A university robotics club enters pool contests with a small autonomous underwater vehicle. The craft must hover, turn, move ahead and sideways, rise and dive. It finds a target by camera and sound, fires a small torpedo at it and drops a marker. If its drives die, it must come up by itself.

Students carry it to the pool and charge it there without opening the dry space. Divers handle it, so no intake may take a finger. A marshal must be able to kill every drive with one pull by hand. In trials it trails a 6 mm data cable, which people tread on and snatch.

The club builds two a year with a small prototype machine shop. At that number no mould or die pays, and the shop's edge tumbler can't take the longest pieces. Students assemble it with hand tools.

| Need | Target or limit |
|---|---|
| Number | 2 a year |
| Materials, bought parts and shop work | about €6,000 each |
| Size, tools stowed, without the trailing cable | 500 × 500 × 400 mm |
| Mass | 10 kg at most |
| Water | fresh, 5 m deep; IP68 |
| Supply | 14.8 V, to suit the club's chargers |
| Run | 0.5 h at a third of full drive |
| Speed ahead / sideways / vertical | 0.5 / 0.2 / 0.1 m/s |
| Afloat with drives dead | 0.5 to 2 N light, level within 3° |
| Load on the launcher | 0.14 kg |
| Aim | 15° down to 5° up |
| Torpedo's run | 0.8 m |
| Marker | the contest's 16 mm glass ball |
| Pull on the data cable | 250 N |

# The design

**What the water asks**

1. *Loads.* I size the dry space for 10 m, twice the pool's depth: 0.1 MPa. For drag I take a solid box 0.40 × 0.43 × 0.33 m with a coefficient of 1. Ahead that is 500 × 0.5² × 0.14 = 18 N, sideways 2.6 N, vertically 0.9 N. Diving must also overcome about 1 N of buoyancy.

**A dry space that stays light**

2. *One acrylic tube, 160 × 5 × 250 mm.* Hoop stress is 0.1 × 80 / 5 = 1.6 MPa, and the tube would buckle only at about 0.9 MPa of water pressure. A box with a flat 5 mm wall 150 mm wide would see about 45 MPa in bending. A 3 mm aluminium tube would weigh 1.0 kg against 0.72 kg, and the extra 0.28 kg would need more foam. Clear acrylic also shows a leak.

3. *Ends.* The 10 mm bow window sees 1.24 × 0.1 × (75/10)² = 7 MPa, a tenth of acrylic's strength. The stern plate's 4 mm floor sees 30 MPa before its holes; three times that is still a third of the yield of 6061. Each collar seals on the tube with a 2.5 mm O-ring squeezed 22%. Elastic adhesive holds it there and follows the acrylic as it moves.

4. *Holding the tube.* Threads in the tube's 5 mm wall would start cracks and leaks, so two aluminium cradles and clamps grip it through rubber. The clamps close metal to metal. The rubber's 0.4 mm squeeze then sets the load, however hard a student pulls the screws. Two side plates of 2 mm 5052 on the cradles carry the pumps and thrusters.

**Twelve drives round a fat hull**

5. *Vertical: eight jet pumps.* Four vertical ducted thrusters are the usual answer. But a 62 mm duct doesn't fit the 49 mm between hull and side plate, and outside the plate the sloping fairing covers its outlet. They would also need four more flooded motors and a second driver. The cost aim decides for small brushed pump motors. At 0.15 bar a 5.5 mm jet gives 2 × 0.015 × 23.8 = 0.7 N. The jets lean 14° outward, past the pumps that face them, and four at a time give 2.8 N. With pumps at the corners they also trim pitch and roll.

6. *Ahead: two thrusters set through the side plates, 125 mm from the middle.* Wholly inside, the duct would cut into the hull; wholly outside, it would stand behind the sway thruster. Here most of its jet passes between the two. The motor turns 4.7 A into 4.7 × 0.024 = 0.11 N m; the propeller needs 0.1 N m at 4,500 rpm, or 47 W. I estimate 12 N each. Through the 1,516 mm² annulus that takes a 2.8 m/s jet, or 17 W. Two guard rings ahead would leave gaps of 8.6 mm, and the bare tail is 12 mm wide; ISO 13857 allows slots of 6 mm from 10 mm off the blades. So three rings guard the bow end, with slots of 5.8 mm, and one ring on the motor base's struts splits the tail into slots of 5.3 mm. Its 185 mm² in the jet cost 1.3 × 500 × 2.8² × 0.000185 = 0.9 N each.

7. *Bearings under water.* The thruster motors run flooded on PPS bushes, with no shaft seal to wear. One turned aluminium spindle centres stator and rotor, because the air gap is only 0.4 mm.

8. *Sideways: one thruster a side, blowing outward only.* An inward jet would hit the hull and cancel itself. Its outlet lies open at the vehicle's flank, so it gets a honeycomb dome with 4.1 mm cells. That costs a third of the thrust or more, and the ring on the motor base, which is the same in all four thrusters, another 0.6 N. I accept it, since an estimated 7.4 N is left against 2.6 N.

**Aim, fire and drop**

9. *A tilting launcher.* Pitching the whole craft 15° would take about 0.3 N m by estimate, of the 2.8 × 0.137 = 0.38 N m that four jets give, so the launcher tilts instead. In air, 0.14 kg at the muzzle, 160 mm from the pivot, needs 0.22 N m and the tube about 0.12 N m. The servo is rated at 0.5 N m. Hard stops stand at 20° down and 6° up.

10. *A spring, not gas.* Spent gas would upset the trim. The 1.5 mm wire spring is squeezed 53 mm at 0.63 N/mm: 34 N. Over 50 mm it gives 0.9 J. A bronze sear holds the pusher's stem, and a 0.2 N m gear motor lifts it with a cam.

11. *The marker* rests on a curved finger. A second motor of the same type swings it 40° aside. The finger follows an arc about the shaft, so the ball's weight can't turn it.

**Power, leads and trim**

12. *Pack and stop.* The pack holds 5 Ah. A third of the 27 A running current plus 0.7 A for the logic is 9.7 A. A magnet in the stop key holds two relays in; pull the key and both drive rails drop. A capped socket charges the pack with the hull shut.

13. *Leads.* Every pump and thruster has its own potted lead and in-line plug. With tools and hydrophones that makes fourteen plugs. They part without disturbing the hull's seals, and the electronics draw out with the stern plate.

14. *Data cable.* A grip and lanyard lead its pull to a pad eye on the stern plate, 125 N to each M4 screw in a straight pull aft. Sideways it is 250 × 13 / 6 / 2 = 270 N, under a tenth of a stainless M4's strength. The loop to the hull stays slack.

15. *Trim.* Four foam blocks sit high and give about 420 g of lift. Two sliding steel collars sit low and set the balance.

**Making two a year**

- Sheet pieces are laser-cut, and some are folded. Side plates and fairings are too long for the tumbler, so their edges are brushed to a 0.3 mm break.
- Collars, stern plate, pump cans and spindles are turned, which suits their seal faces and fits.
- Ducts, propellers and volutes are sintered PA12. Hollow shapes and opposite hands then need no tooling.
- Motors, servo, computer, thruster driver, battery, cameras, plugs and penetrators are bought.

**Assembly and service**

1. Seal and bond the collars on the tube; clamp it in the cradles; fit the window.
2. Build the rack on the stern plate, plug in its leads, add the shelf and slide it in.
3. Build the tools on their beam and screw it to the folded hanger behind the stern cradle.
4. Load the side plates on the bench, screw them to the cradles and fit the fairings.
5. Join the plugs, tie the bundle, test under vacuum, trim in water.

For service, part the plugs and draw the rack out astern. Fuses pull out downward, and the pack drops out in its tray.

**Check**

| Target | Verdict |
|---|---|
| 2 a year | met: no piece needs a mould or die |
| Cost | not costed; jet pumps, sintered nylon and laser-cut sheet serve it. To be priced against €6,000 before release |
| Size | met: about 431 × 426 × 326 mm, with slack leads and cable grip |
| Mass | met on estimate: 7.5 kg design figure; my sum by groups, with cables, is 8.6 kg. To be weighed |
| 5 m, IP68 | stresses met at 10 m; seals to be tested |
| 14.8 V | met |
| Run | missed: 5 / 9.7 = 31 min with no reserve, but 25 min with the usual fifth kept in the pack. It needs about 6.1 Ah, and a tray to suit; to be tested |
| Speeds | ahead, missed by this sum: at 0.5 m/s thrust falls to 24 × 2.3 / 2.8 = 19.7 N, and the tail rings leave 17.8 N, less what is lost in the bow guards and where the jets meet the aft pumps' nozzles, against 18 N. Stronger thrusters are needed, unless a towing test shows less drag. The rest to be tested: 7.4 against 2.6 sideways, 1.8 against 0.9 diving |
| Buoyancy, level | to be trimmed in water; aim 1 N light |
| 0.14 kg on launcher | met: 0.34 of 0.5 N m |
| Aim | met: 20° down, 6° up |
| Torpedo's run | to be tested; estimate 1 m |
| Marker | met: 16.6 mm pocket |
| 250 N pull | met in eye (1 kN) and grip (400 N); the 2 mm lanyard and the cable itself are to be pull-tested |
| One-pull stop | met |
| Charging with hull shut | met |
| Fingers | met: the surge ducts' slots are 5.8 mm wide at the bow end and 5.3 mm at the tail, both over 10 mm from the blades, where ISO 13857 allows 6 mm. The sway thrusters' openings pass 4.1 mm at most, and the jet pumps' grilles 4.9 mm |

Other weak spots: running astern, part of the surge jet meets the sway nose and posts, about 15% lost by estimate. The launcher hides part of the port side of the downward camera's view. The craft has no feet; ashore its tie bars need two 110 mm blocks, which leave 13 mm under the level tools. Loose blocks can slip and drop the craft on a hand or foot, so a safe rest ashore is missed. One stand with a notch for each tie bar, tall enough to clear a loaded launcher down at its 20° stop, must replace them before students first set the craft down. The torpedo's nose then hangs 146 mm below the bars. Still to be worked out are where the notches can bear beside the sliding steel collars, and how far apart they must stand so that a push on bow or stern can't tip the craft. The model lacks this stand. It has no handle either; where students can safely grip it must be settled too.

design.py (build123d, millimetres) builds the pieces and their assembly, and ends with product, the parts list, where each made piece names the folder of its shop programs. Its other words: bodies: what moves as one, the first standing still; joins: how the copies of a body hold; joints: a tree, each at 0 in the pose drawn; after: joints that move first; holds_by: the pair that keeps a setting, or hand, or load; stops: copies that meet at the end of a range; followers: pushed along until they touch; springs: their two ends; cables: drawn only; order: each copy with the way it comes from, and how far; show: about six seconds of the product at work; comes_out: pulls right out; yearly: how many are made in a year; spec: the ratings, loads, sizes and flows of such a product; drives: what moves each axis; tools: tool points with their payload; balances: it walks, flies, swims or balances. Part 1 of 4:

FILE: design.py
"""Small hovering underwater vehicle: one pressure hull, eight jet pumps, four ducted thrusters, a launcher and a marker dropper. The bow is at -X."""
from functools import cache
from math import asin, atan, cos, degrees, hypot, pi, radians, sin, sqrt, tan

from build123d import *


X, Y, Z = Vector(1, 0, 0), Vector(0, 1, 0), Vector(0, 0, 1)
UP, DOWN = (Align.CENTER, Align.CENTER, Align.MIN), (Align.CENTER, Align.CENTER, Align.MAX)
SIDES = (-1, 1)  # port, starboard
AXIS_Z = 198  # hull axis; heights called _H are measured from it
CLEAR = {2: 2.4, 2.2: 2.5, 2.5: 2.9, 2.9: 3.2, 3: 3.4, 4: 4.5, 5: 5.5}
PITCH = {2: 0.4, 2.5: 0.45, 3: 0.5, 4: 0.7, 5: 0.8, 6: 1}
PILOT = {2.2: 1.75, 2.9: 2.3}  # for thread-forming screws
SUNK_HEAD = {2.5: 5.6, 3: 6.72, 4: 8.96}  # ISO 10642
EDGE = 0.5  # lead-in chamfer
EDGE_BREAK = 0.3  # brushed on both sides of the fairings' and side plates' cut edges

# Hull
HULL_D, HULL_WALL, HULL_L, HULL_X = 160, 5, 250, -75  # front end
HULL_SEAT_D, HULL_SEAT_L, HULL_LEAD_IN = 159, 22, (0.7, 2)  # cast tube is turned true for the collars
FLANGE_D, RIM_CIRCLE, RIM_SCREWS, FLANGE_T = 200, 186, 12, 8
BOW_FLANGE_D, BOW_CIRCLE = 190, 177
COLLAR_L, COLLAR_D, COLLAR_LIP, COLLAR_PLAY = 26, 167, 5, 0.15
COLLAR_CORD, GLAND_DEPTH, GLAND_Z = 2.5, 1.95, (-11.4, -8)  # an O-ring 158 x 2.5, squeezed 22%, seals the tube in each collar
BOND_GAP, BOND_L = 1, 12  # elastic adhesive holds it there, and follows the acrylic as it shrinks
GROOVE_D, GROOVE_W, GROOVE_DEPTH, HULL_CORD = 158, 4.7, 2.7, 3.53  # face groove for O-ring 158 x 3.53
BOW_X, STERN_X = HULL_X - COLLAR_LIP, HULL_X + HULL_L + COLLAR_LIP  # sealing faces
PLATE_RIM, PLATE_T, PLATE_BOSS_D = 6, 10, 156
PLATE_SPIGOT_D, PLATE_SPIGOT, PLATE_RECESS_D, PLATE_WALL = 149.7, 2, 124, 4
WINDOW_T, RING_T, RING_BORE = 10, 2, 160
FITTING_X = STERN_X + PLATE_T
BIG_PORTS = [(-17, 37), (17, 37)]  # y, height
PORT_PITCH, PORT_ROW_PITCH, PORT_TOP_H = 24, 22, 11
PORT_ROWS = [("stop", "hydrophones", "depth", "tether", "charge"), ("tools", "thruster 1", "vent", "main switch"), ("thruster 3", "thruster 2", "thruster 4")]  # what each port is for
PORTS = {name: (PORT_PITCH * (k - (len(row) - 1) / 2), PORT_TOP_H - PORT_ROW_PITCH * n) for n, row in enumerate(PORT_ROWS) for k, name in enumerate(row)}
THRUSTER_PORTS = [f"thruster {k + 1}" for k in range(4)]
LEAD_PORTS = [*THRUSTER_PORTS, "tools", "hydrophones"]
PLUG_THREAD, PLUG_D, PLUG_Z, PLUG_INSERT = 12, 16, (6.5, 17), (7, 7)  # charging socket and its cap
LINK_D, LINK_L, LINK_GRIP, SPLICE_D, SPLICE_L, SPLICE_ENTRY = 13, 56, 12, 13, 36, 3  # an in-line connector in each lead, and the potted splices of tools and hydrophones
EYE_AT, EYE_BASE, EYE_SCREW_H, EYE_R, EYE_WIRE = (67, 200), (12, 38, 2), 13.5, 6, 4  # pad eye for the tether's lanyard: radius and angle on the end plate, and its sizes
GRIP_D, GRIP_L, GRIP_EYE, GRIP_EYE_AT = 14, 24, 4, 12
SWITCH_H, SWITCH_SHAFT, SWITCH_KNOB, SWITCH_TURN = 10, 6, (15, 14), 90
PORT_HOLE, BIG_PORT_HOLE, FITTING_H, FITTING_CORD, FITTING_STEM = 10.2, 16.25, 14, 1.5, {10: 14, 16: 17}
SOCKET_D, SOCKET_H, SOCKET_BORE, SOCKET_DEPTH, SOCKET_STEM, HALL_BORE = 17, 12, 10, 9, 15, 5
SOCKET_FLATS, HEXAGON_H, SOCKET_RING, FACE_GROOVE = 19, 6, 13, (2, 1.15)  # its hexagon seats on the plate over an O-ring 13 x 1.5; width and depth of every fitting's groove
KEY_D, KEY_H, KEY_SHANK, KEY_GROOVE_D, KEY_GROOVE, KEY_EYE, KEY_EYE_Z = 16, 22, 9.8, 7.6, (4, 6.15), 3.5, 17.5
KEY_MAGNET, MAGNET_SEAT = (5, 2), 5.1

# Frame
SHEET, BEND_R = 2, 2
SIDE_Y, SIDE_END, SIDE_H, SIDE_WAIST, SIDE_CORNER = 131, 161, 81, 62, 22
SIDE_LOBE_X, RAIL_X, RAIL_H, RAIL_W = 113, 104, 68, 12  # folded rails along the top and bottom
SWAY_HOLE, SIDE_WINDOW_R = 44, 8
SIDE_WINDOWS = [(-84, 0, 40, 96), (-132, 0, 36, 44), (58, 0, 52, 66), (92, 0, 50, 36)]  # x, height, length, width; the surge thruster lies in the last two
MAST_X, MAST_W, MAST_H, MAST_L, MAST_SCREWS, MAST_TAB = 156, 10, 75, 38, (80, 89), 94
MAST_EYE, MAST_EYE_AT = 4, 32
CRADLE_X, CRADLE_T = (-48, 86), 8
# The clamps close on the cradles metal to metal, and the bores are cut to suit the measured tube. So the liner's squeeze alone sets the load:
# 0.7 MPa in rubber of 40 Shore A, 460 N in a strap, 100 MPa at its ear and under 4 MPa in the acrylic, however hard the screws are pulled.
LINER_T, LINER_SQUEEZE = 3, 0.4
CRADLE_R, SIDE_IN = HULL_D / 2 + LINER_T - LINER_SQUEEZE, SIDE_Y - SHEET
CLAMP_W, EAR_Y, EAR_T, EAR_ROOT, CLAMP_SCREW_Y = 6, 101, 9, 2, 94
ARM_H, ARM_SCREWS, KEEL_H, CRADLE_WINDOW = (-28, -62), (-36, -54), -95, (84, -62, 24)
BOW_CRADLE_RING, BOW_CRADLE_NECK = 7, (50, -50)
TRIM_Y, TRIM_H, TIE_BAR_D, TRIM_THREAD = 86, -90, 22, 14
WEIGHT_D, WEIGHT_L, WEIGHT_X = 36, 14, (-30, -14)  # collars DIN 705 slide on the starboard bar: they balance the launcher and set the pitch
TRIM_L = CRADLE_X[1] - CRADLE_X[0] - CRADLE_T
HANGER_X, HANGER_Y, HANGER_H, HANGER_FLANGE = CRADLE_X[1] + CRADLE_T / 2, 98, (-136, -76), 12
HANGER_SCREW = (30, -89)
PHONE_Y, PHONE_H = 54, -103
BRACKET_W, BRACKET_L, BRACKET_DROP, BRACKET_SCREW = 30, 62, 26, (9, -52)
FLOAT_X, FLOAT_H, FLOAT_T, FLOAT_R, FLOAT_POINTS = (-58, 78), (34, 78), 25, 5, [(-49, 42), (50, 42)]
INNER_FLOAT_X, INNER_FLOAT_H, FLOAT_NUT_ROOM = (-2, 112), (33, 64), 13  # bonded inside each side plate, under its rail

# Fairings
FAIRING_T, FAIRING_R, FAIRING_Y = 1.2, 1.5, 209
FAIRING_L, BAND_FLAT, FACET_ANGLE, FACET_W, FACET_END = 360, 43, 40, 111, 120
CUTOUT_W, CUTOUT_REACH = 56, 58
POST_AT, POST_D, POST_THREAD = (46, 13), 8, 9  # posts behind the screws
POST_L = FAIRING_Y - SIDE_Y
YOKE_T, YOKE_R, YOKE_TOP, YOKE_LOW, YOKE_FOOT, YOKE_SCREWS = 8, 33, 19, -45, (14, -57), (-39, -51)  # carries a fairing's aft screws round the surge duct
YOKE_OPENING = 67

# Jet pumps: Z runs outward from the side plate's face
PUMP_X, PUMP_H, PUMP_D, CAN_D, CAN_L = 137, 57, 47, 33, 47
CAN_BORE, CAN_FLOOR, CAN_FLANGE, PUMP_CABLE = 28.5, 3, 3, 3.8  # cable 2 x 0.25 mm2
NIPPLE_D, NIPPLE_L, POTTING_D = 10, 6, 6
CAN_SEAT_D, CAN_SEAT, PUMP_CORD = 32.6, 1.2, 1.5  # O-ring 28 x 1.5
SEAL_PLATE_T, SEAL_D, SEAL_T = 7.4, 7, 3
PUMP_SCREW_R, PUMP_SCREW_ANGLES = 20.6, (105, 225, 345)
CAN_SCREW_R, CAN_SCREW_ANGLES, CAN_SCREW_L = 19.5, (20, 150, 280), 10  # they close the can; their tips key the volute, and their heads the pump in its plate
JOINER_D, JOINER_L, JOINER_ANGLE, JOINER_X, JOINER_PITCH = 9, 48, 50, -12, 12  # an in-line connector in each pump's cable, on the hull's shoulder
VOLUTE_TOP, VOLUTE_ROUND, STEP_D, STEP_TOP, MOUTH_D, MOUTH_TOP, EYE_D, GRILLE_BAR = 21, 2.5, 33, 25, 20, 26.5, 14, 1.6
CHAMBER_D, CHAMBER_TOP, BLEED_D = 33, 19, 1.2  # the bleed faces away from the nozzle: it vents an upper pump and drains a lower one
NOZZLE_X, NOZZLE_Z, NOZZLE_D, NOZZLE_BORE, NOZZLE_L, NOZZLE_BEAD = 13, 14, 13, 9, 39, 4
THROAT_D, THROAT_L, THROAT_CONE, THROAT_TILT = 5.5, 9, 6, 14  # the jet leans outward, past the pump that faces it
IMPELLER_D, IMPELLER_Z, IMPELLER_H, VANES, VANE_T, IMPELLER_HUB, IMPELLER_BORE = 20, 8, 10, 5, 1.4, 10.4, 2.35
MOTOR_D, MOTOR_L, MOTOR_CAP, MOTOR_TABS, MOTOR_SHAFT, MOTOR_SHAFT_L = 27.7, 37.8, 5.5, 5, 2.3, 12  # size 385 motor
MOTOR_BOSS, MOTOR_BOSS_H, MOTOR_SCREW = 10, 2, 8

# Thrusters: Z runs from the propeller to the motor's cone; the lead, and the duct's pad or foot, face +X
SURGE_X, SURGE_Y, SWAY_Y = 38, 125, 196  # a surge thruster lies in its side plate, so that its jet passes between hull and sway duct both ways
SURGE_FOOT_R, SURGE_FOOT_Z, SURGE_SCREW_R, SURGE_SCREWS = 45, (16, 40), 39, (21, 35)
DUCT_D, DUCT_BORE, DUCT_L, DUCT_LIP, DUCT_TAIL_D = 62, 54, 40, 1.8, 60
PAD_R, PAD_W, PAD_Z, PAD_SCREWS = 34, 14, (4, 32), (10, 26)
GUARD_H, GUARD_T, GUARD_HOLE, GUARD_PITCH, GUARD_FIELD = 15, 4, 4.1, 5, 26.5  # a sway thruster blows out through the honeycomb of its dome
SCREEN_RINGS, SCREEN_BAR, SCREEN_Z, SWAY_NOSE_Z = (19, 23.5), 0.9, (42, 44.5), 54  # and draws through a bell mouth and slots narrower than those holes
GRID_RINGS, GRID_SPOKES, GRID_BAR, GRID_Z = (8.4, 15.6, 22.8), 6, 1.4, (-2.5, 0.5)  # finger guard on a surge duct's bow end, with slots of 5.8 at most
TAIL_RING_R, TAIL_RING_Z = 21, (34, 38.5)  # finger guard in its tail: a ring on the base's struts leaves slots of 5.3
STRUT_Z, STRUT_L, STRUT_T, STRUT_TIP, STRUT_SEAT_R = 35, 8, 3, 5.6, 29.3
BASE_D, BASE_Z, BASE_PILOT_D, BASE_PILOT = 30, (30, 42), 11.2, 1
SPINDLE_D, SPINDLE_Z, SPINDLE_SHOULDER, SPINDLE_PLAY, SPINDLE_PRESS = 8, 12.5, 10, 0.03, 0.08  # one turned tube centres both stator and rotor
POCKET_W, POCKET_ARC, POCKET_FLOOR, JACKET_Z = 7, 96, 1.5, 35  # the lead is soldered to the stator's tails here, and potted with 7 mm of its jacket
STATOR_TAIL_D, STATOR_TAIL_R, STATOR_TAIL_ANGLES = 0.8, 9.3, (-40, 0, 40)
BUSH_BORE, BUSH_D, BUSH_L, BUSH_FLANGE, BUSH_T = 4, 5.5, 4, 9.5, 0.75
STATOR_D, STATOR_BORE, STATOR_Z, ROTOR_D, ROTOR_Z, ROTOR_END = 22, 8, (15, 27), 28, (8.5, 28), 11.5
THRUST_Z, THRUST_D, THRUST_L, SHAFT_FLAT, FLUSH_D, FLUSH_ANGLES = 43.8, 10, 5, 1.7, 3, (135, 225)  # the collar that takes the thrust, and holes that let water to it
LEAD_R, THRUSTER_CABLE, CONE_SCREW_R, CONE_SEAT_Z, HUB_SCREW_R, HUB_SEAT_Z = 10, 5, 10, 46, 7, 5.5  # cable 3 x 0.5 mm2
CONE_HOLE, CONE_LIP = THRUSTER_CABLE + 0.4, 0.8  # the holes for lead and screws open outward where their wall runs this thin
PROP_D, PROP_PITCH, BLADES, BLADE_Z, HUB_D, HUB_Z = 52, 50, 3, 17.5, 31.4, (2, 26)
BLADE_ROWS = [(12.5, 15, 2.6), (20, 26, 2), (26.5, 17, 1.4)]  # radius, chord, thickness
TAIL_Z = 74

# Rack
FOOT_D, FOOT_BORE, FOOT_T, FOOT_SCREW_R = 148, 114, 4, 67
FOOT_X = STERN_X - PLATE_SPIGOT - FOOT_T
BAR_W, BAR_T, BAR_L, BAR_Y, BAR_H = 8, 12, 230, 63, -10
BAR_X = FOOT_X - BAR_L
DECK_X, DECK_H, DECK_SCREWS, TRAY_SCREWS = (-54, 136), BAR_H + BAR_T / 2, (-40, 120), (12, 84)
DECK_SLOTS = [(-26, -51, 34, 11), (16, -51, 34, 11), (83, -51, 50, 11), (83, 51, 50, 11), (-2, 51, 44, 11), (41, 26, 11, 11), (-23, -20, 30, 20), (-23, 12, 30, 20)]  # x, y, length, width; the fuses hang through the last two
PILLAR_L, PILLAR_AT = 35, [(x, s * y) for x, y in ((-48, 38), (41, 38), (130, 38)) for s in SIDES]
SHELF_X, SHELF_W, SHELF_T, SHELF_H = (-54, 136), 86, 3, DECK_H + SHEET + PILLAR_L
SHELF_NOTCHES = [(-42, 35, 29), (47, 124, 33)]  # from x, to x, beyond y: between its pillars the shelf is no wider than what it carries, and leaves the sockets below open
SHELF_SLOTS = [(48, 0, 24, 50), (30, 8, 20, 16), (115, 0, 26, 16)]  # x, y, length, width
FRONT_T, FRONT_WINDOW, FRONT_WINDOW_AT = 4, 30, [(-40, 30), (40, 30), (-34, -38), (34, -38)]
STANDOFF_L, STANDOFF_THREAD, BOARD_T, BOARD_R, BOARD_HOLE, BOARD_MARGIN = 6, 4.5, 1.6, 3, 3.2, 4.5
BOARDS = {"power": (-2, 76, (-42, 56), DECK_H + SHEET), "driver": (85, 78, (-54, 54), DECK_H + SHEET), "control": (99, 70, (-32, 32), SHELF_H + SHELF_T)}  # x, length, from y to y, height of the deck
DRIVE_SOCKET_Y, DRIVE_SOCKET_PITCH = 47, 12
SOCKETS = {  # middle of each socket on its board, and the height of its mouth
    "power": {"battery": (-19, -35.5, 17.3), "thruster driver": (17, -35.5, 17.3), "driver board": (31, 8, 11.7), "stop key": (-14, 37.5, 7.7), "computer": (-24, 36.5, 8.7), "control board": (17, 37.5, 7.7),
              "main switch": (14, 50, 8.7), "charge": (-4, 50, 8.7)},
    "driver": {"power board": (34.5, 0, 11.7), "control board": (-32, 0, 10.2), **{name: (-2 * DRIVE_SOCKET_PITCH, s * DRIVE_SOCKET_Y, 8.7) for name, s in zip(("gate", "latch"), SIDES)},
               **{f"jet {k + 1}": (DRIVE_SOCKET_PITCH * (k % 4 - 1), SIDES[k // 4] * DRIVE_SOCKET_Y, 12.7) for k in range(8)}},
    "control": {"power board": (-18, 27.5, 7.7), "driver board": (-8.4, -23.7, 10.2), "thruster driver": (15, -24, 7.7), "computer": (31, 5, 6.2), "tilt servo": (19, 27.5, 7.7), "inertial unit": (8, 27.5, 7.7),
                "depth sensor": (20, 19, 7.7), "hydrophones": (-4, 27.5, 6.2), "leak probe": (30, 17, 7.7)}}
XT60_SIZE, XT60_PITCH, XT60_HOLE, XT60_NOSE, XT60_GRIP, XT60_CUPS = (15.6, 8.2), 7.2, 4.5, 7.5, 8.4, 4.2  # a mated pair stands 28.3 high, and parts in 7.5
DATA_PORTS = {"network": (-17.5, 8.4, 11.7, 8), "down camera": (1, 5.6, 12, 4.5), "front camera": (19, 5.6, 12, 4.5)}  # RJ45 and USB-A: y, height on the computer, width, thickness
DATA_PLUG, DATA_NOSE, DATA_NECK = (16, 15), 9, (10, 7, 12)  # plugs angled down: grip; nose; place, diameter and length of the neck
COMPUTER_X, COMPUTER_SIZE, COMPUTER_HOLES = -10, (85, 56), [(x, y) for x in (-39, 19) for y in (-24.5, 24.5)]  # Raspberry Pi pattern 58 x 49
ESC_X, ESC_SIZE, ESC_PITCH = 100, (40, 40, 9), 30.5  # 30.5 mm flight stack pattern
CAMERA_W, CAMERA_T, CAMERA_H, CAMERA_SCREW, CAMERA_LEG = 26, 9, 15, 9, 50
DOWN_CAMERA_X, DOWN_CAMERA_Y = -27, -4  # it looks down well aft of the bow cradle, and its legs stand on the web between the fuses' windows
BATTERY_X, BATTERY_SIZE, BATTERY_H = 59, (138, 45, 36), -58
TRAY_WALL, TRAY_PLAY, TRAY_WING, WING_T = 2, 0.5, 14, 3
PAD_X, PAD_SIZE = 40, (50, 40, 25)

# Tools
BEAM_X, BEAM_Z, BEAM_Y, BEAM_SCREWS, BEAM_SCREW_Z = (HANGER_X + SHEET, 106), (66, 78), 91.5, (-70, 8, 76), 72
LAUNCH_Y, LAUNCH_Z, PIVOT_X = -54, 36, 99
BREECH_X, BREECH_W, BREECH_Z, BREECH_SOCKET = (94, 134), 52, (-28, 24), 20
STRAP_W, STRAP_T, STRAP_Z, STRAP_SCREWS, LUG_Z = 12, 5, (12, 73), (61, 69), 57
STRAP_Y = LAUNCH_Y - BREECH_W / 2 - 1
TILT_RANGE, HEEL_X, CHEEK_X, TILT_STOP_DROP, TILT_STOP_HEAD = (-20, 6), 120, 110, 20, 7  # the breech meets the beam's heel nose down, and its stop screw meets the strap nose up
TRUNNION_L, TRUNNION_DOG, TRUNNION_PLAY = 10, (3.5, 2.75), 0.1  # dog point of a set screw ISO 4028 M5, which sets the end play
SERVO_CASE, SERVO_AXIS, SERVO_EARS, SERVO_DOWN, SERVO_HOLES = (40.4, 20, 36.7), 10.1, 54.5, 26.7, (49.5, 10)  # standard servo
HORN_D, HORN_TOP, HORN_T, HORN_SCREW_R, SPLINE_D = 22, 16.6, 2.5, 7.5, 5.9
SERVO_Y, WALL_T, WALL_X, WALL_H = LAUNCH_Y + BREECH_W / 2 + HORN_TOP, 7, (79, 139), 30
TUBE_D, TUBE_BORE, TUBE_X = 40, 33, (-61, BREECH_X[0] + BREECH_SOCKET)
BARREL_BORE, BARREL_STOP_X = 36, 16
ROW_X, ROW_PITCH, ROW_HOLES, ROW_D, VENT_X, VENT_D, VENT_ANGLE = -35, 10, 11, 2, (-8, 11), 5, 60
FLOOD_X, FLOOD_W, FLOOD_AT = (12, 92), 6, (-10, 0, 10)  # slots to starboard let the water in behind the pusher
INLET_X, INLET_PITCH, INLETS, INLET_D, INLET_ANGLE = -43, 12, 5, 9, 24  # and two rows of holes let it in behind the torpedo
MUZZLE_D, MUZZLE_T, MUZZLE_SPIGOT, MUZZLE_BORE, MUZZLE_SEAT, MUZZLE_FUNNEL = 38, 7, 12, 31, 35, (33.4, 5)  # spigot, seat and funnel
PISTON_X, PISTON_D, PISTON_L, PISTON_NOSE, NOSE_L, NOSE_TIP, NOSE_GROOVE = 66, 35.6, 16, 9.8, 16, (3, 7), (-5, -2.85)
STEM_D, STEM_THREAD, STEM_NECK, STEM_GROOVE_W, STEM_HEAD, STEM_CONE = 8, 12, 4, 6, 4.2, 3.5  # the cone pushes the sear aside when the launcher is cocked
SPRING_D, SPRING_WIRE, SPRING_COILS, SPRING_FREE = 19.5, 1.5, 12, 87  # 34 N cocked and 2 N at the stop
SPIGOT_D, SPIGOT_L, SPRING_SEAT_D, SPRING_SEAT, STEM_FUNNEL = 16, 4, 20.2, 2, 14
SPRING_X = (PISTON_X + PISTON_L, TUBE_X[1] + SPRING_SEAT)
SPRING_L, STROKE, OVERTRAVEL = SPRING_X[1] - SPRING_X[0], PISTON_X - BARREL_STOP_X, 1.5
TORPEDO_X, TORPEDO_HEAD, TORPEDO_D, TORPEDO_NOSE = -125, 35, 30.4, (28, 16)
TORPEDO_TAIL, TORPEDO_TAPER, FINS, FIN_T = 15, (84, 141), 4, 1.6  # the body tapers early, and its fins guide it through the muzzle
RING_L, RING_WALL = 26, 1  # a ring round the fins doubles the tail's lift and keeps it on its line; it needs no ballast, which would make it dive
TAIL_SOCKET, TAIL_CHAMFER, TAIL_VENT = 10.2, 1.2, 5
LATCH_AT, LATCH_D, LATCH_L, LATCH_SCREW_R, LATCH_SCREW_ANGLES, COVER_T, LATCH_SLOT = (-12, 5), 54, 17, 21.5, (70, 250, 340), 2, 6
# The latch's inside is measured from the stem, in a frame that has the motor on its -X axis
CAM_R, CAM_THROW, CAM_START, CAM_TURN, CAM_T, CAM_PLAY, LATCH_WEB = 7, 2.8, 135, 90, 3, 0.1, 9  # an eccentric that lifts the sear
LUG_R, LUG_W, LUG_ANGLE = 12.5, 4, 45
SEAR_PIVOT, SEAR_BOSS, SEAR_PIN, SEAR_EDGE, SEAR_BACK, SEAR_END, SEAR_TURN = (15, -5.5), 9, (3, 16), -2.7, -10, -25, 9
SEAR_SPRING_AT, SEAR_SPRING_D, SEAR_WIRE, SEAR_COILS, SEAR_SPRING_L, SEAR_FREE = (-8, -9), 3, 0.35, 10, 10, 12.5  # 1.7 N shut and 3.9 N open
GEAR_D, GEAR_L, GEAR_FLAT, GEAR_CAN, GEAR_CAN_L, GEAR_CAP, GEAR_SCREW = 25, 8, 11.5, 22, 18, 5, 8.5
GEAR_SHAFT, GEAR_SHAFT_FLAT, GEAR_SHAFT_L = 4, 1.5, 9.5
DROP_Y, DROP_Z, DROP_X, DRUM_D, DROP_WALL, DROP_FLOOR, DROP_ARC = 45, 45, (108, 136), 42, 3, -37, 33.5
DROP_FOOT_Y, DROP_FOOT_T = 18, 4
MARKER_D, MARKER_INSET, MARKER_POCKET = 16, 5.5, 16.6
GATE_GAP, GATE_T, GATE_R, GATE_ELBOW, GATE_HUB = 0.6, 5, 37.5, (18, -20), 12
FINGER_W, FINGER_L, FINGER_ARC = 6, 8, (-96, -80)  # curved about the gate's axis, so that the marker's weight can't turn it
GATE_ARM, GATE_TURN, GATE_STOP_D, GATE_STOP_R = 5.5, 40, 5, 16
MARKER_DROP = GATE_R - (FINGER_W + MARKER_D) / 2
MARKER_AT = Vector(DROP_X[1] - MARKER_INSET, DROP_Y, DROP_Z - MARKER_DROP)

# Cables and colours
WHITE, BLACK, BLUE, RED, GREY, YELLOW, RUBBER = "white plastic", "black plastic", "#8c9af0 plastic", "#7c2a20 plastic", "grey plastic", "#d8d23c plastic", "black rubber"
BUNDLE_Y, BUNDLE_H, BUNDLE_PITCH, TIE_X, TIE_W, TIE_T, WRAP_X, WRAP_T = -22, 116, 4, (128, 146, 176), 2.5, 1, (124, 180), 0.5
TETHER, POWER_WIRE, LEAD, SIGNAL_LEAD, TOOL_WIRE, TOOL_CABLE, PHONE_CABLE, LANYARD = 6, 3.5, 2.5, 2, 1.3, 5, 4, 2
JET_WIRE, XT30_PITCH = 3, 5  # 16 AWG in silicone, one wire to each pin
LINKS = {  # middle of each in-line connector, and the way in which its lead runs on to the end plate; they hang free on slack leads
    "thruster 1": ((186, -118, -58), (1, 1, -4)), "thruster 2": ((162, 52, -94), (0, -2, -1)), "thruster 3": ((146, -86, -94), (1, 0, 0)), "thruster 4": ((138, 4, -102), (0, -1, 0)),
    "tools": ((212, -86, -64), (1, 2, 4)), "hydrophones": ((230, -110, -54), (0, 1, 5))}
SPLICES = {"tools": ((166, -36, -124), (1, -2, 0)), "hydrophones": ((156, -56, -103), (1, 0, 0))}
GRIP_AT = (244, -72, -12)  # on the tether


def polar(r, angle):
    return r * cos(radians(angle)), r * sin(radians(angle))


def on(at, z, x=None):
    """The place at `at` whose Z points along z."""
    return Plane(Vector(at), x_dir=x, z_dir=z).location


def half_section(points):
    """A face in XZ through (radius, z) corners, to revolve."""
    with BuildSketch(Plane.XZ) as section:
        Polygon(*points, align=None)
    return section.sketch


def tapped(at, along, m, length, through=False):
    """A tapped hole; a blind one is drilled three pitches deeper than its thread."""
    return {"at": tuple(at), "along": tuple(along), "d": round(m - PITCH[m], 2), "depth": length + 3 * PITCH[m] * (not through), "tap": m, "tap_depth": length, "through": through}


def drilled(at, along, d, depth, through=True, **more):
    return {"at": tuple(at), "along": tuple(along), "d": d, "depth": depth, "through": through, **more}


def drills(holes):
    """The room that these holes take: thread, drill, point and countersink."""
    tools = []
    for hole in holes:
        r, depth = hole.get("ream", hole["d"]) / 2, hole["depth"]
        mouth = hole.get("tap", 2 * r) / 2
        line = [(hole["countersink"] / 2, 0), (mouth, hole["countersink"] / 2 - mouth)] if "countersink" in hole else [(mouth, 0)]
        if hole["through"]:
            line += [(mouth, depth), (0, depth)]
        else:
            line += [(mouth, hole["tap_depth"]), (r, hole["tap_depth"])] if "tap" in hole else []
            line += [(r, depth), (0, depth + r / tan(radians(59)))]
        tools.append(on(hole["at"], hole["along"]) * Solid.revolve(half_section([(0, 0), *line]).face(), 360, Axis.Z))
    return tools


def fold(at, out, width, angle, leg, t=SHEET, r=BEND_R):
    """A bend and its leg, folded up from the edge at `at` of a sheet that lies on z = 0."""
    with BuildPart() as flange:
        with BuildSketch(Plane(Vector(at), x_dir=out, z_dir=out.cross(Z))):
            with BuildLine():
                outer, inner = CenterArc((0, r + t), r + t, -90, angle), CenterArc((0, r + t), r, -90, angle)
                reach = Vector(polar(leg, angle))
                Line((0, 0), (0, t))
                Polyline(outer @ 1, outer @ 1 + reach, inner @ 1 + reach, inner @ 1) if leg else Line(outer @ 1, inner @ 1)
            make_face()
        extrude(amount=width / 2, both=True)
    return flange.part


def cut_edges(sheet, t):
    """Both arrises of every cut through a sheet t thick, but for its round holes."""
    across = lambda edge: edge.geom_type == GeomType.LINE and abs(edge.length - t) < 1e-6
    return [edge for face in sheet.faces() if any(map(across, face.edges())) for edge in face.edges() if not across(edge) and not edge.is_closed]


def rim_points(circle=RIM_CIRCLE):
    return [polar(circle / 2, 360 * k / RIM_SCREWS) for k in range(RIM_SCREWS)]


# ---------------------------------------------------------------- hull

HULL_END = [(HULL_SEAT_D / 2 - HULL_LEAD_IN[0], 0), (HULL_SEAT_D / 2, HULL_LEAD_IN[1]), (HULL_SEAT_D / 2, HULL_SEAT_L), (HULL_D / 2, HULL_SEAT_L + 1)]
HULL_SECTION = [(HULL_D / 2 - HULL_WALL, 0), *HULL_END, *[(r, HULL_L - z) for r, z in HULL_END[::-1]], (HULL_D / 2 - HULL_WALL, HULL_L)]


@cache
def make_hull_tube():
    with BuildPart() as tube:
        revolve(half_section(HULL_SECTION), Axis.Z)
    return tube.part


COLLAR_R, BOND_R, GLAND_R = (HULL_SEAT_D / 2 + gap for gap in (COLLAR_PLAY, BOND_GAP, GLAND_DEPTH))
LIP_R, BOND_Z = HULL_D / 2 - HULL_WALL, BOND_L - COLLAR_L
COLLAR_INSIDE = [(BOND_R + EDGE, -COLLAR_L), (BOND_R, EDGE - COLLAR_L), (BOND_R, BOND_Z), (COLLAR_R, BOND_Z + 1), (COLLAR_R, -COLLAR_LIP), (LIP_R, -COLLAR_LIP), (LIP_R, -EDGE), (LIP_R + EDGE, 0)]


def collar_outside(d):
    return [(d / 2 - EDGE, 0), (d / 2, -EDGE), (d / 2, EDGE - FLANGE_T), (d / 2 - EDGE, -FLANGE_T), (COLLAR_D / 2, -FLANGE_T), (COLLAR_D / 2, EDGE - COLLAR_L), (COLLAR_D / 2 - EDGE, -COLLAR_L)]


def collar(d, circle):
    with BuildPart() as ring:
        revolve(half_section(collar_outside(d) + COLLAR_INSIDE), Axis.Z)
        with Locations((0, 0, GLAND_Z[0])):
            Cylinder(GLAND_R, GLAND_Z[1] - GLAND_Z[0], align=UP, mode=Mode.SUBTRACT)
        with BuildSketch():
            Circle(GROOVE_D / 2 + GROOVE_W)
            Circle(GROOVE_D / 2, mode=Mode.SUBTRACT)
        extrude(amount=-GROOVE_DEPTH, mode=Mode.SUBTRACT)
        add(drills([tapped((*p, 0), -Z, 4, FLANGE_T, True) for p in rim_points(circle)]), mode=Mode.SUBTRACT)
    return ring.part


@cache
def make_stern_collar():
    return collar(FLANGE_D, RIM_CIRCLE)


@cache
def make_bow_collar():
    return collar(BOW_FLANGE_D, BOW_CIRCLE)


PLATE_OUTSIDE = [(PLATE_BOSS_D / 2 - 1, PLATE_T), (PLATE_BOSS_D / 2, PLATE_T - 1), (PLATE_BOSS_D / 2, PLATE_RIM), (FLANGE_D / 2 - EDGE, PLATE_RIM), (FLANGE_D / 2, PLATE_RIM - EDGE),
                 (FLANGE_D / 2, EDGE), (FLANGE_D / 2 - EDGE, 0), (PLATE_SPIGOT_D / 2, 0), (PLATE_SPIGOT_D / 2, EDGE - PLATE_SPIGOT), (PLATE_SPIGOT_D / 2 - EDGE, -PLATE_SPIGOT)]
FOOT_POINTS = [polar(FOOT_SCREW_R, 45 + 90 * k) for k in range(4)]
PLATE_RACK_HOLES = [tapped((*p, -PLATE_SPIGOT), Z, 3, 7) for p in FOOT_POINTS]
EYE_FRAME = Rot(0, 0, EYE_AT[1]) * Pos(EYE_AT[0], 0)
EYE_POINTS = [tuple((EYE_FRAME * Pos(0, s * EYE_SCREW_H)).position)[:2] for s in SIDES]
PLATE_EYE_HOLES = [tapped((*p, PLATE_T), -Z, 4, 7.2) for p in EYE_POINTS]  # blind


@cache
def make_end_plate():
    with BuildPart() as plate:
        floor = PLATE_T - PLATE_WALL
        revolve(half_section([(0, PLATE_T), *PLATE_OUTSIDE, (PLATE_RECESS_D / 2, -PLATE_SPIGOT), (PLATE_RECESS_D / 2, floor), (0, floor)]), Axis.Z)
        for points, d in ((rim_points(), CLEAR[4]), (PORTS.values(), PORT_HOLE), (BIG_PORTS, BIG_PORT_HOLE)):
            with Locations(*points):
                Hole(d / 2)
        add(drills(PLATE_RACK_HOLES + PLATE_EYE_HOLES), mode=Mode.SUBTRACT)
    return plate.part


def rim_outline(bore=0):
    with BuildSketch() as outline:
        Circle(BOW_FLANGE_D / 2)
        if bore:
            Circle(bore / 2, mode=Mode.SUBTRACT)
    return outline.sketch


WINDOW_HOLES = [drilled((*p, WINDOW_T), -Z, CLEAR[4], WINDOW_T) for p in rim_points(BOW_CIRCLE)]


@cache
def make_window():
    with BuildPart() as window:
        extrude(rim_outline(), WINDOW_T)
        add(drills(WINDOW_HOLES), mode=Mode.SUBTRACT)
    return window.part


@cache
def make_window_ring():
    with BuildPart() as ring:
        extrude(rim_outline(RING_BORE), RING_T)
        with Locations(*rim_points(BOW_CIRCLE)):
            Hole(CLEAR[4] / 2)
    return ring.part


SOCKET_RELIEF = (8.6, 2.15)
SOCKET_NOSE = [(SOCKET_D / 2 - EDGE, SOCKET_H), (SOCKET_D / 2, SOCKET_H - EDGE), (SOCKET_D / 2, HEXAGON_H)]
SOCKET_SHANK = [(SOCKET_RELIEF[0] / 2, 0), (SOCKET_RELIEF[0] / 2, -SOCKET_RELIEF[1]), (5, -SOCKET_RELIEF[1]), (5, 0.8 - SOCKET_STEM), (4.2, -SOCKET_STEM)]
SOCKET_INSIDE = [(SOCKET_BORE / 2 + EDGE, SOCKET_H), (SOCKET_BORE / 2, SOCKET_H - EDGE), (SOCKET_BORE / 2, SOCKET_H - SOCKET_DEPTH)]
SOCKET_HOLES = [drilled((0, -SOCKET_FLATS / 2, SOCKET_H - SOCKET_DEPTH + 1), Y, 1.5, SOCKET_FLATS / 2)]  # lets the water out from under the key


def face_groove(bore):
    """The room of an O-ring under a fitting's hexagon."""
    return half_section([(bore / 2, 0), (bore / 2 + FACE_GROOVE[0], 0), (bore / 2 + FACE_GROOVE[0], FACE_GROOVE[1]), (bore / 2, FACE_GROOVE[1])])


@cache
def make_stop_socket():
    with BuildPart() as socket:  # M10 x 1 stem; the Hall switch lies dry behind a closed web
        with BuildSketch():
            RegularPolygon(SOCKET_FLATS / 2, 6, major_radius=False)
        extrude(amount=HEXAGON_H)
        revolve(half_section([(0, SOCKET_H), *SOCKET_NOSE, *SOCKET_SHANK, (0, -SOCKET_STEM)]), Axis.Z)
        revolve(half_section([(0, SOCKET_H), *SOCKET_INSIDE, (0, SOCKET_H - SOCKET_DEPTH)]), Axis.Z, mode=Mode.SUBTRACT)
        Cylinder(HALL_BORE / 2, SOCKET_STEM, align=DOWN, mode=Mode.SUBTRACT)
        revolve(face_groove(SOCKET_RING), Axis.Z, mode=Mode.SUBTRACT)
        add(drills(SOCKET_HOLES), mode=Mode.SUBTRACT)
    return socket.part


KEY_NECK = SOCKET_DEPTH - 0.3
KEY_OUTSIDE = [(KEY_SHANK / 2 - EDGE, 0), (KEY_SHANK / 2, EDGE), (KEY_SHANK / 2, KEY_NECK), (KEY_D / 2 - 1, KEY_NECK), (KEY_D / 2, KEY_NECK + 1), (KEY_D / 2, KEY_NECK + KEY_H - 2), (KEY_D / 2 - 2, KEY_NECK + KEY_H)]
KEY_HOLES = [drilled((-KEY_D / 2, 0, KEY_NECK + KEY_EYE_Z), X, KEY_EYE, KEY_D)]


def ring_groove(d, z):
    """The room of an O-ring's groove in a shank."""
    return half_section([(d / 2, z[0]), (d, z[0]), (d, z[1]), (d / 2, z[1])])


@cache
def make_stop_key():
    with BuildPart() as key:
        revolve(half_section([(0, 0), *KEY_OUTSIDE, (0, KEY_NECK + KEY_H)]), Axis.Z)
        revolve(ring_groove(KEY_GROOVE_D, KEY_GROOVE), Axis.Z, mode=Mode.SUBTRACT)
        Cylinder(MAGNET_SEAT / 2, KEY_MAGNET[1], align=UP, mode=Mode.SUBTRACT)
        add(drills(KEY_HOLES), mode=Mode.SUBTRACT)
    return key.part


# ---------------------------------------------------------------- frame and fairings

def pump_place(side, x, up):
    """Upper pumps blow down and lower ones up."""
    return on((x, side * SIDE_Y, AXIS_Z + up * PUMP_H), side * Y, up * side * X)


PUMPS = [(side, x, up) for side in SIDES for x in (PUMP_X, -PUMP_X) for up in (1, -1)]
PUMP_SCREW_POINTS = [polar(PUMP_SCREW_R, angle) for angle in PUMP_SCREW_ANGLES]
CAN_SCREW_POINTS = [polar(CAN_SCREW_R, angle) for angle in CAN_SCREW_ANGLES]
FAIRING_POINTS = [(i * POST_AT[0], j * POST_AT[1]) for i in SIDES for j in SIDES]
POST_POINTS, YOKE_POINTS = FAIRING_POINTS[:2], [(POST_AT[0], h) for h in YOKE_SCREWS]
ARM_POINTS = [(x, h) for x in CRADLE_X for h in ARM_SCREWS]
RAIL_BEND = RAIL_H - SHEET - BEND_R


def side_place(side):
    return on((0, side * SIDE_Y, AXIS_Z), -side * Y, X)


def side_outline(side):
    """The flat of a side plate between its rails; y is side x height."""
    with BuildSketch() as outline:
        Rectangle(2 * PUMP_X, 2 * SIDE_WAIST)
        Rectangle(2 * RAIL_X, 2 * RAIL_BEND)
        with Locations((PUMP_X, 0), (-PUMP_X, 0)):
            RectangleRounded(SIDE_END - SIDE_LOBE_X, 2 * SIDE_H, SIDE_CORNER)
        small = POST_POINTS + YOKE_POINTS + [(SURGE_X + z, -SURGE_SCREW_R) for z in SURGE_SCREWS] + [(i * BRACKET_SCREW[0], BRACKET_SCREW[1]) for i in SIDES]
        if side < 0:
            with Locations((MAST_X - 1, side * (MAST_TAB + PUMP_H) / 2)):
                RectangleRounded(MAST_W + 2, MAST_TAB - PUMP_H, 2)
            small += [(MAST_X, h) for h in MAST_SCREWS]
        for points, d in ((small, CLEAR[3]), (ARM_POINTS + FLOAT_POINTS, CLEAR[4]), ([(0, 0)], SWAY_HOLE)):
            with Locations(*[(x, side * h) for x, h in points]):
                Circle(d / 2, mode=Mode.SUBTRACT)
        for x, h, length, width in SIDE_WINDOWS:
            with Locations((x, side * h)):
                RectangleRounded(length, width, SIDE_WINDOW_R, mode=Mode.SUBTRACT)
        for s, x, up in PUMPS:
            if s == side:
                with Locations((x, side * up * PUMP_H)):
                    Circle((CAN_D + 0.4) / 2, mode=Mode.SUBTRACT)
                    with Locations(*[(up * side * u, -up * side * v) for u, v in PUMP_SCREW_POINTS]):
                        Circle(CLEAR[2.2] / 2, mode=Mode.SUBTRACT)
                    for u, v in CAN_SCREW_POINTS:
                        head = up * side * Vector(u, -v)
                        SlotCenterPoint(head / 2, head, 4.2, mode=Mode.SUBTRACT)
    return outline.sketch


def side_plate(side):
    with BuildPart() as plate:
        extrude(side_outline(side), SHEET, dir=Z)
        for way in SIDES:
            add(fold((0, way * RAIL_BEND, 0), way * Y, 2 * RAIL_X, 90, RAIL_W - SHEET - BEND_R))
        chamfer(cut_edges(plate.part, SHEET), EDGE_BREAK)
    return plate.part


@cache
def make_port_plate():
    return side_plate(-1)


@cache
def make_starboard_plate():
    return side_plate(1)


MAST_HOLES = [tapped((0, -MAST_W / 2, h - MAST_H), Y, 3, MAST_W, True) for h in MAST_SCREWS] + [drilled((0, -MAST_W / 2, MAST_EYE_AT), Y, MAST_EYE, MAST_W)]


@cache
def make_mast():
    with BuildPart() as mast:  # a sighting post for the crew on the pool's edge
        Box(MAST_W, MAST_W, MAST_L, align=UP)
        add(drills(MAST_HOLES), mode=Mode.SUBTRACT)
    return mast.part


def cradle_outline(neck):
    with BuildSketch() as outline:
        keel = TRIM_H - TIE_BAR_D / 2
        half = [(EAR_Y, 0), (EAR_Y, ARM_H[0]), (SIDE_IN, ARM_H[0]), (SIDE_IN, ARM_H[1]), (EAR_Y + 8, ARM_H[1]), (TRIM_Y + TIE_BAR_D / 2, keel), (TRIM_Y - TIE_BAR_D / 2, keel), neck]
        Polygon(*[(-y, h) for y, h in half], *half[::-1], align=None)
        fillet(outline.vertices().filter_by(lambda v: abs(v.X) < SIDE_IN - 1 and v.Y < -1), 5)
        Circle(CRADLE_R + BOW_CRADLE_RING)
        Rectangle(2 * EAR_Y, EAR_Y, align=(Align.CENTER, Align.MIN), mode=Mode.SUBTRACT)
        Circle(CRADLE_R, mode=Mode.SUBTRACT)
        with Locations(*[(s * CRADLE_WINDOW[0], CRADLE_WINDOW[1]) for s in SIDES]):
            Circle(CRADLE_WINDOW[2] / 2, mode=Mode.SUBTRACT)
    return outline.sketch


CRADLE_HOLES = [hole for s in SIDES for hole in (
    *[tapped((s * SIDE_IN, h, CRADLE_T / 2), -s * X, 4, 12) for h in ARM_SCREWS],
    tapped((s * CLAMP_SCREW_Y, 0, CRADLE_T / 2), -Y, 4, 13),
    drilled((s * TRIM_Y, TRIM_H, CRADLE_T), -Z, CLEAR[5], CRADLE_T))]
STERN_CRADLE_HOLES = CRADLE_HOLES + [tapped((s * HANGER_SCREW[0], HANGER_SCREW[1], CRADLE_T), -Z, 4, CRADLE_T, True) for s in SIDES]
STERN_CRADLE_NECK = (TRIM_Y - TIE_BAR_D, KEEL_H)


def cradle(neck, holes):
    with BuildPart() as plate:
        extrude(cradle_outline(neck), CRADLE_T, dir=Z)
        add(drills(holes), mode=Mode.SUBTRACT)
    return plate.part


@cache
def make_bow_cradle():
    return cradle(BOW_CRADLE_NECK, CRADLE_HOLES)


@cache
def make_stern_cradle():
    return cradle(STERN_CRADLE_NECK, STERN_CRADLE_HOLES)


def clamp_outline():
    with BuildSketch() as outline:
        Circle(CRADLE_R + CLAMP_W)
        Rectangle(2 * EAR_Y, EAR_T, align=(Align.CENTER, Align.MIN))
        Rectangle(2 * EAR_Y, EAR_Y, align=(Align.CENTER, Align.MIN), mode=Mode.INTERSECT)
        fillet(outline.vertices().filter_by(lambda v: abs(v.Y - EAR_T) < EDGE), EAR_ROOT)
        Circle(CRADLE_R, mode=Mode.SUBTRACT)
    return outline.sketch


CLAMP_HOLES = [drilled((s * CLAMP_SCREW_Y, EAR_T, CRADLE_T / 2), -Y, CLEAR[4], EAR_T) for s in SIDES]


@cache
def make_hull_clamp():
    with BuildPart() as clamp:
        extrude(clamp_outline(), CRADLE_T, dir=Z)
        add(drills(CLAMP_HOLES), mode=Mode.SUBTRACT)
    return clamp.part


LINER_ANGLE = 358


@cache
def make_liner():
    with BuildPart() as liner:  # drawn at its free thickness
        revolve(half_section([(HULL_D / 2, 0), (HULL_D / 2 + LINER_T, 0), (HULL_D / 2 + LINER_T, CRADLE_T), (HULL_D / 2, CRADLE_T)]), Axis.Z, LINER_ANGLE)
    return liner.part


def rod_section(d, length):
    return [(d / 2 - EDGE, 0), (d / 2, EDGE), (d / 2, length - EDGE), (d / 2 - EDGE, length)]


def tapped_rod(d, length, m, thread):
    with BuildPart() as rod:
        revolve(half_section([(0, 0), *rod_section(d, length), (0, length)]), Axis.Z)
        add(drills([tapped((0, 0, 0), Z, m, thread), tapped((0, 0, length), -Z, m, thread)]), mode=Mode.SUBTRACT)
    return rod.part


@cache
def make_tie_bar():
    return tapped_rod(TIE_BAR_D, TRIM_L, 5, TRIM_THREAD)


@cache
def make_trim_weight():
    with BuildPart() as weight:
        revolve(half_section([(TIE_BAR_D / 2 + 0.03, 0), *rod_section(WEIGHT_D, WEIGHT_L), (TIE_BAR_D / 2 + 0.03, WEIGHT_L)]), Axis.Z)
        add(drills([tapped((0, -WEIGHT_D / 2, WEIGHT_L / 2), Y, 6, WEIGHT_D / 2, True)]), mode=Mode.SUBTRACT)
    return weight.part


@cache
def make_fairing_post():
    return tapped_rod(POST_D, POST_L, 3, POST_THREAD)


def yoke_outline():
    """x runs outward from the side plate, and y up."""
    with BuildSketch() as outline:
        knee = -BAND_FLAT / 2 + 1
        Polygon((0, YOKE_FOOT[1]), YOKE_FOOT, (YOKE_FOOT[0] + YOKE_LOW - YOKE_FOOT[1], YOKE_LOW), (POST_L - (knee - YOKE_LOW) * tan(radians(FACET_ANGLE)), YOKE_LOW), (POST_L, knee), (POST_L, YOKE_TOP), (0, YOKE_TOP), align=None)
        with Locations((YOKE_OPENING - POST_L, POST_L / 2 - YOKE_R)):
            RectangleRounded(2 * POST_L, POST_L, YOKE_R, mode=Mode.SUBTRACT)
    return outline.sketch


YOKE_HOLES = [tapped((POST_L, s * POST_AT[1], YOKE_T / 2), -X, 3, 8) for s in SIDES] + [tapped((0, h, YOKE_T / 2), X, 3, POST_THREAD) for h in YOKE_SCREWS]


@cache
def make_fairing_yoke():
    with BuildPart() as yoke:
        extrude(yoke_outline(), YOKE_T, dir=Z)
        add(drills(YOKE_HOLES), mode=Mode.SUBTRACT)
    return yoke.part


HANGER_BEND = HANGER_Y - SHEET - BEND_R

def hanger_outline():
    with BuildSketch() as outline:
        with Locations((0, sum(HANGER_H) / 2)):
            Rectangle(2 * HANGER_BEND, HANGER_H[1] - HANGER_H[0])
        Circle(CRADLE_R + 1, mode=Mode.SUBTRACT)
        for (y, h), m in (((TRIM_Y, TRIM_H), 5), (HANGER_SCREW, 4), ((PHONE_Y, PHONE_H), 4)):
            with Locations((y, h), (-y, h)):
                Circle(CLEAR[m] / 2, mode=Mode.SUBTRACT)
        with Locations(*[(y, BEAM_SCREW_Z - AXIS_Z) for y in BEAM_SCREWS]):
            Circle(CLEAR[2.9] / 2, mode=Mode.SUBTRACT)
    return outline.sketch


@cache
def make_hanger():
    with BuildPart() as hanger:
        extrude(hanger_outline(), SHEET, dir=Z)
        for s in SIDES:
            add(fold((s * HANGER_BEND, sum(HANGER_H) / 2, 0), s * X, HANGER_H[1] - HANGER_H[0], 90, HANGER_FLANGE - SHEET - BEND_R))
    return hanger.part


BRACKET_LEG = BRACKET_DROP - SHEET - BEND_R
BRACKET_HOLE_Z = -BRACKET_SCREW[1] - PAD_R


def bracket_outline():
    """The shelf under a sway thruster; y runs outward from the side plate."""
    with BuildSketch() as outline:
        with Locations((0, SHEET + BEND_R)):
            Rectangle(BRACKET_W, BRACKET_L - SHEET - BEND_R, align=(Align.CENTER, Align.MIN))
        fillet(outline.vertices().group_by(Axis.Y)[-1], 6)
        with Locations(*[(0, SWAY_Y - z - SIDE_Y) for z in PAD_SCREWS]):
            Circle(CLEAR[3] / 2, mode=Mode.SUBTRACT)
    return outline.sketch


@cache
def make_sway_bracket():
    with BuildPart() as bracket:
        extrude(bracket_outline(), SHEET, dir=Z)
        add(fold((0, SHEET + BEND_R, 0), -Y, BRACKET_W, 90, BRACKET_LEG))
        add(drills([drilled((s * BRACKET_SCREW[0], 0, BRACKET_HOLE_Z), Y, CLEAR[3], SHEET) for s in SIDES]), mode=Mode.SUBTRACT)
    return bracket.part


FLOAT_HOLES = [drilled((*p, FLOAT_T), -Z, CLEAR[4], FLOAT_T) for p in FLOAT_POINTS]


def float_outline(x=FLOAT_X, h=FLOAT_H):
    with BuildSketch() as outline:
        with Locations((sum(x) / 2, sum(h) / 2)):
            RectangleRounded(x[1] - x[0], h[1] - h[0], FLOAT_R)
    return outline.sketch


@cache
def make_float():
    with BuildPart() as block:
        extrude(float_outline(), FLOAT_T)
        add(drills(FLOAT_HOLES), mode=Mode.SUBTRACT)
    return block.part


INNER_FLOAT_HOLES = [drilled((*FLOAT_POINTS[1], FLOAT_T), -Z, FLOAT_NUT_ROOM, FLOAT_T)]


@cache
def make_inner_float():
    with BuildPart() as block:
        extrude(float_outline(INNER_FLOAT_X, INNER_FLOAT_H), FLOAT_T)
        add(drills(INNER_FLOAT_HOLES), mode=Mode.SUBTRACT)
    return block.part


def band_outline():
    with BuildSketch() as outline:
        Rectangle(FAIRING_L, BAND_FLAT)
        Rectangle(CUTOUT_W, BAND_FLAT, mode=Mode.SUBTRACT)
        with Locations(*FAIRING_POINTS):
            Circle(CLEAR[3] / 2, mode=Mode.SUBTRACT)
    return outline.sketch


def facet_outline():
    with BuildSketch() as outline:
        Polygon((-FAIRING_L / 2, 0), (FAIRING_L / 2, 0), (FACET_END / 2, FACET_W), (-FACET_END / 2, FACET_W), align=None)
        fillet(outline.vertices().group_by(Axis.Y)[-1], 3)
        RectangleRounded(CUTOUT_W, 2 * CUTOUT_REACH, 2, mode=Mode.SUBTRACT)
    return outline.sketch


@cache
def make_fairing():
    with BuildPart() as fairing:
        extrude(band_outline(), FAIRING_T, dir=Z)
        outer, (c, s) = FAIRING_R + FAIRING_T, polar(1, FACET_ANGLE)
        for way in SIDES:
            for end in SIDES:
                add(fold((end * (FAIRING_L + CUTOUT_W) / 4, way * BAND_FLAT / 2, 0), way * Y, (FAIRING_L - CUTOUT_W) / 2, FACET_ANGLE, 0, FAIRING_T, FAIRING_R))
            facet = Plane((0, way * (BAND_FLAT / 2 + outer * s), outer * (1 - c)), x_dir=way * X, z_dir=(0, -way * s, c))
            extrude(facet * facet_outline(), FAIRING_T, dir=facet.z_dir)
        chamfer(cut_edges(fairing.part, FAIRING_T), EDGE_BREAK)
    return fairing.part


# ---------------------------------------------------------------- jet pumps

CAN_OUTSIDE = [(PUMP_D / 2, CAN_FLANGE), (PUMP_D / 2, EDGE), (PUMP_D / 2 - EDGE, 0), (CAN_D / 2, 0), (CAN_D / 2, 2 - CAN_L), (CAN_D / 2 - 2, -CAN_L),
               (NIPPLE_D / 2, -CAN_L), (NIPPLE_D / 2, EDGE - CAN_L - NIPPLE_L), (NIPPLE_D / 2 - EDGE, -CAN_L - NIPPLE_L)]
CAN_INSIDE = [(CAN_SEAT_D / 2, CAN_FLANGE), (CAN_SEAT_D / 2, CAN_FLANGE - CAN_SEAT), (CAN_BORE / 2, CAN_FLANGE - CAN_SEAT), (CAN_BORE / 2, CAN_FLOOR - CAN_L)]
CAN_CABLE_HOLE = PUMP_CABLE + 0.2
CAN_HOLES = [drilled((*p, CAN_FLANGE), -Z, CLEAR[m], CAN_FLANGE) for m, points in ((2.2, PUMP_SCREW_POINTS), (2, CAN_SCREW_POINTS)) for p in points]


@cache
def make_pump_can():
    with BuildPart() as can:  # the cable is potted in the nipple
        revolve(half_section([*CAN_OUTSIDE, (POTTING_D / 2, -CAN_L - NIPPLE_L), (POTTING_D / 2, -CAN_L), (CAN_CABLE_HOLE / 2, -CAN_L), (CAN_CABLE_HOLE / 2, CAN_FLOOR - CAN_L), *CAN_INSIDE[::-1]]), Axis.Z)
        add(drills(CAN_HOLES), mode=Mode.SUBTRACT)
    return can.part


SEAL_PILOT_D, SEAL_SHAFT_HOLE, SEAL_POCKET, BOSS_POCKET = CAN_BORE - 0.2, 3, SEAL_D - 0.2, (MOTOR_BOSS + 0.1, MOTOR_BOSS_H + 0.3)
SEAL_OUTSIDE = [(SEAL_PILOT_D / 2 - EDGE, 0), (SEAL_PILOT_D / 2, EDGE), (SEAL_PILOT_D / 2, CAN_FLANGE), (PUMP_D / 2, CAN_FLANGE), (PUMP_D / 2, SEAL_PLATE_T)]
SEAL_HOLES = [drilled((*p, SEAL_PLATE_T), -Z, CLEAR[2.2], SEAL_PLATE_T) for p in PUMP_SCREW_POINTS] + [drilled((s * MOTOR_SCREW, 0, SEAL_PLATE_T), -Z, 2.7, SEAL_PLATE_T, countersink=SUNK_HEAD[2.5] + 0.1) for s in SIDES]
SEAL_HOLES += [tapped((*p, SEAL_PLATE_T), -Z, 2, SEAL_PLATE_T - CAN_FLANGE, True) for p in CAN_SCREW_POINTS]


@cache
def make_seal_plate():
    with BuildPart() as plate:  # the motor's screws seal in their countersinks
        revolve(half_section([(0, 0), *SEAL_OUTSIDE, (0, SEAL_PLATE_T)]), Axis.Z)
        Cylinder(BOSS_POCKET[0] / 2, BOSS_POCKET[1], align=UP, mode=Mode.SUBTRACT)
        with Locations((0, 0, SEAL_PLATE_T)):
            CounterBoreHole(SEAL_SHAFT_HOLE / 2, SEAL_POCKET / 2, SEAL_T)
        add(drills(SEAL_HOLES), mode=Mode.SUBTRACT)
    return plate.part


VOLUTE_HOLES = [drilled((0, -PUMP_D / 2, NOZZLE_Z), Y, BLEED_D, (PUMP_D - CHAMBER_D) / 2 + 0.5)]


@cache
def make_volute():
    with BuildPart() as volute:
        for d, top, edge in ((PUMP_D, VOLUTE_TOP, VOLUTE_ROUND), (STEP_D, STEP_TOP, 1.5), (MOUTH_D, MOUTH_TOP, 1)):
            with Locations((0, 0, SEAL_PLATE_T)):
                Cylinder(d / 2, top - SEAL_PLATE_T, align=UP)
            fillet(volute.edges().group_by(Axis.Z)[-1], edge)
        nozzle = Plane((NOZZLE_X, 0, NOZZLE_Z), z_dir=Y)
        with Locations(nozzle):
            Cylinder(NOZZLE_D / 2, NOZZLE_L, align=UP)
        with Locations(nozzle.offset(NOZZLE_L - NOZZLE_BEAD)):
            Cone(NOZZLE_D / 2 + 0.6, NOZZLE_D / 2, NOZZLE_BEAD, align=UP)
        with Locations(nozzle):
            Cylinder(NOZZLE_BORE / 2, NOZZLE_L - THROAT_L - THROAT_CONE, align=UP, mode=Mode.SUBTRACT)
        lean = THROAT_L / 2 * tan(radians(THROAT_TILT))
        for back, rise, d in ((THROAT_L + THROAT_CONE, 0, NOZZLE_BORE), (THROAT_L, -lean, THROAT_D), (0, lean, THROAT_D)):
            with BuildSketch(Plane((NOZZLE_X, NOZZLE_L - back, NOZZLE_Z + rise), z_dir=Y)):
                Circle(d / 2)
        loft(ruled=True, mode=Mode.SUBTRACT)
        Cylinder(CHAMBER_D / 2, CHAMBER_TOP, align=UP, mode=Mode.SUBTRACT)
        Cylinder(EYE_D / 2, STEP_TOP - 1, align=UP, mode=Mode.SUBTRACT)
        with BuildSketch():  # intake grille
            Circle(EYE_D / 2)
            Rectangle(EYE_D + 1, GRILLE_BAR, mode=Mode.SUBTRACT)
            Rectangle(GRILLE_BAR, EYE_D + 1, mode=Mode.SUBTRACT)
            Circle(GRILLE_BAR * 1.25, mode=Mode.SUBTRACT)
        extrude(amount=MOUTH_TOP, mode=Mode.SUBTRACT)
        with Locations(*[(*p, SEAL_PLATE_T) for p in PUMP_SCREW_POINTS]):
            Cylinder(PILOT[2.2] / 2, 8.5, align=UP, mode=Mode.SUBTRACT)
        with Locations(*CAN_SCREW_POINTS):
            Cylinder(CLEAR[2] / 2, CAN_SCREW_L + 0.5, align=UP, mode=Mode.SUBTRACT)
        add(drills(VOLUTE_HOLES), mode=Mode.SUBTRACT)
    return volute.part


IMPELLER_HUB_H, VANE_ROOT, GRUB_Z, GRUB_L = 6.5, 2, 2.7, 4
GRUB_WAY = Vector(polar(1, 180 / VANES))
GRUB_HOLE = tapped(GRUB_WAY * IMPELLER_HUB / 2 + GRUB_Z * Z, -GRUB_WAY, 2, IMPELLER_HUB / 2, True)


@cache
def make_impeller():
    with BuildPart() as impeller:
        Cylinder(IMPELLER_D / 2, IMPELLER_H, align=UP, rotation=(0, 0, 180 / VANES))
        with BuildSketch(Plane.XY.offset(VANE_T)) as channels:
            Circle(IMPELLER_D)
            Circle(IMPELLER_HUB / 2, mode=Mode.SUBTRACT)
            with PolarLocations(IMPELLER_D, VANES):
                Rectangle(2 * IMPELLER_D, VANE_T, mode=Mode.SUBTRACT)
            fillet(channels.vertices().filter_by(lambda v: hypot(v.X, v.Y) < EYE_D / 2), VANE_ROOT)
        extrude(amount=IMPELLER_H, mode=Mode.SUBTRACT)
        with Locations((0, 0, IMPELLER_H)):
            CounterBoreHole(IMPELLER_BORE / 2, EYE_D / 2, IMPELLER_H - IMPELLER_HUB_H)
        add(drills([GRUB_HOLE]), mode=Mode.SUBTRACT)
    return impeller.part
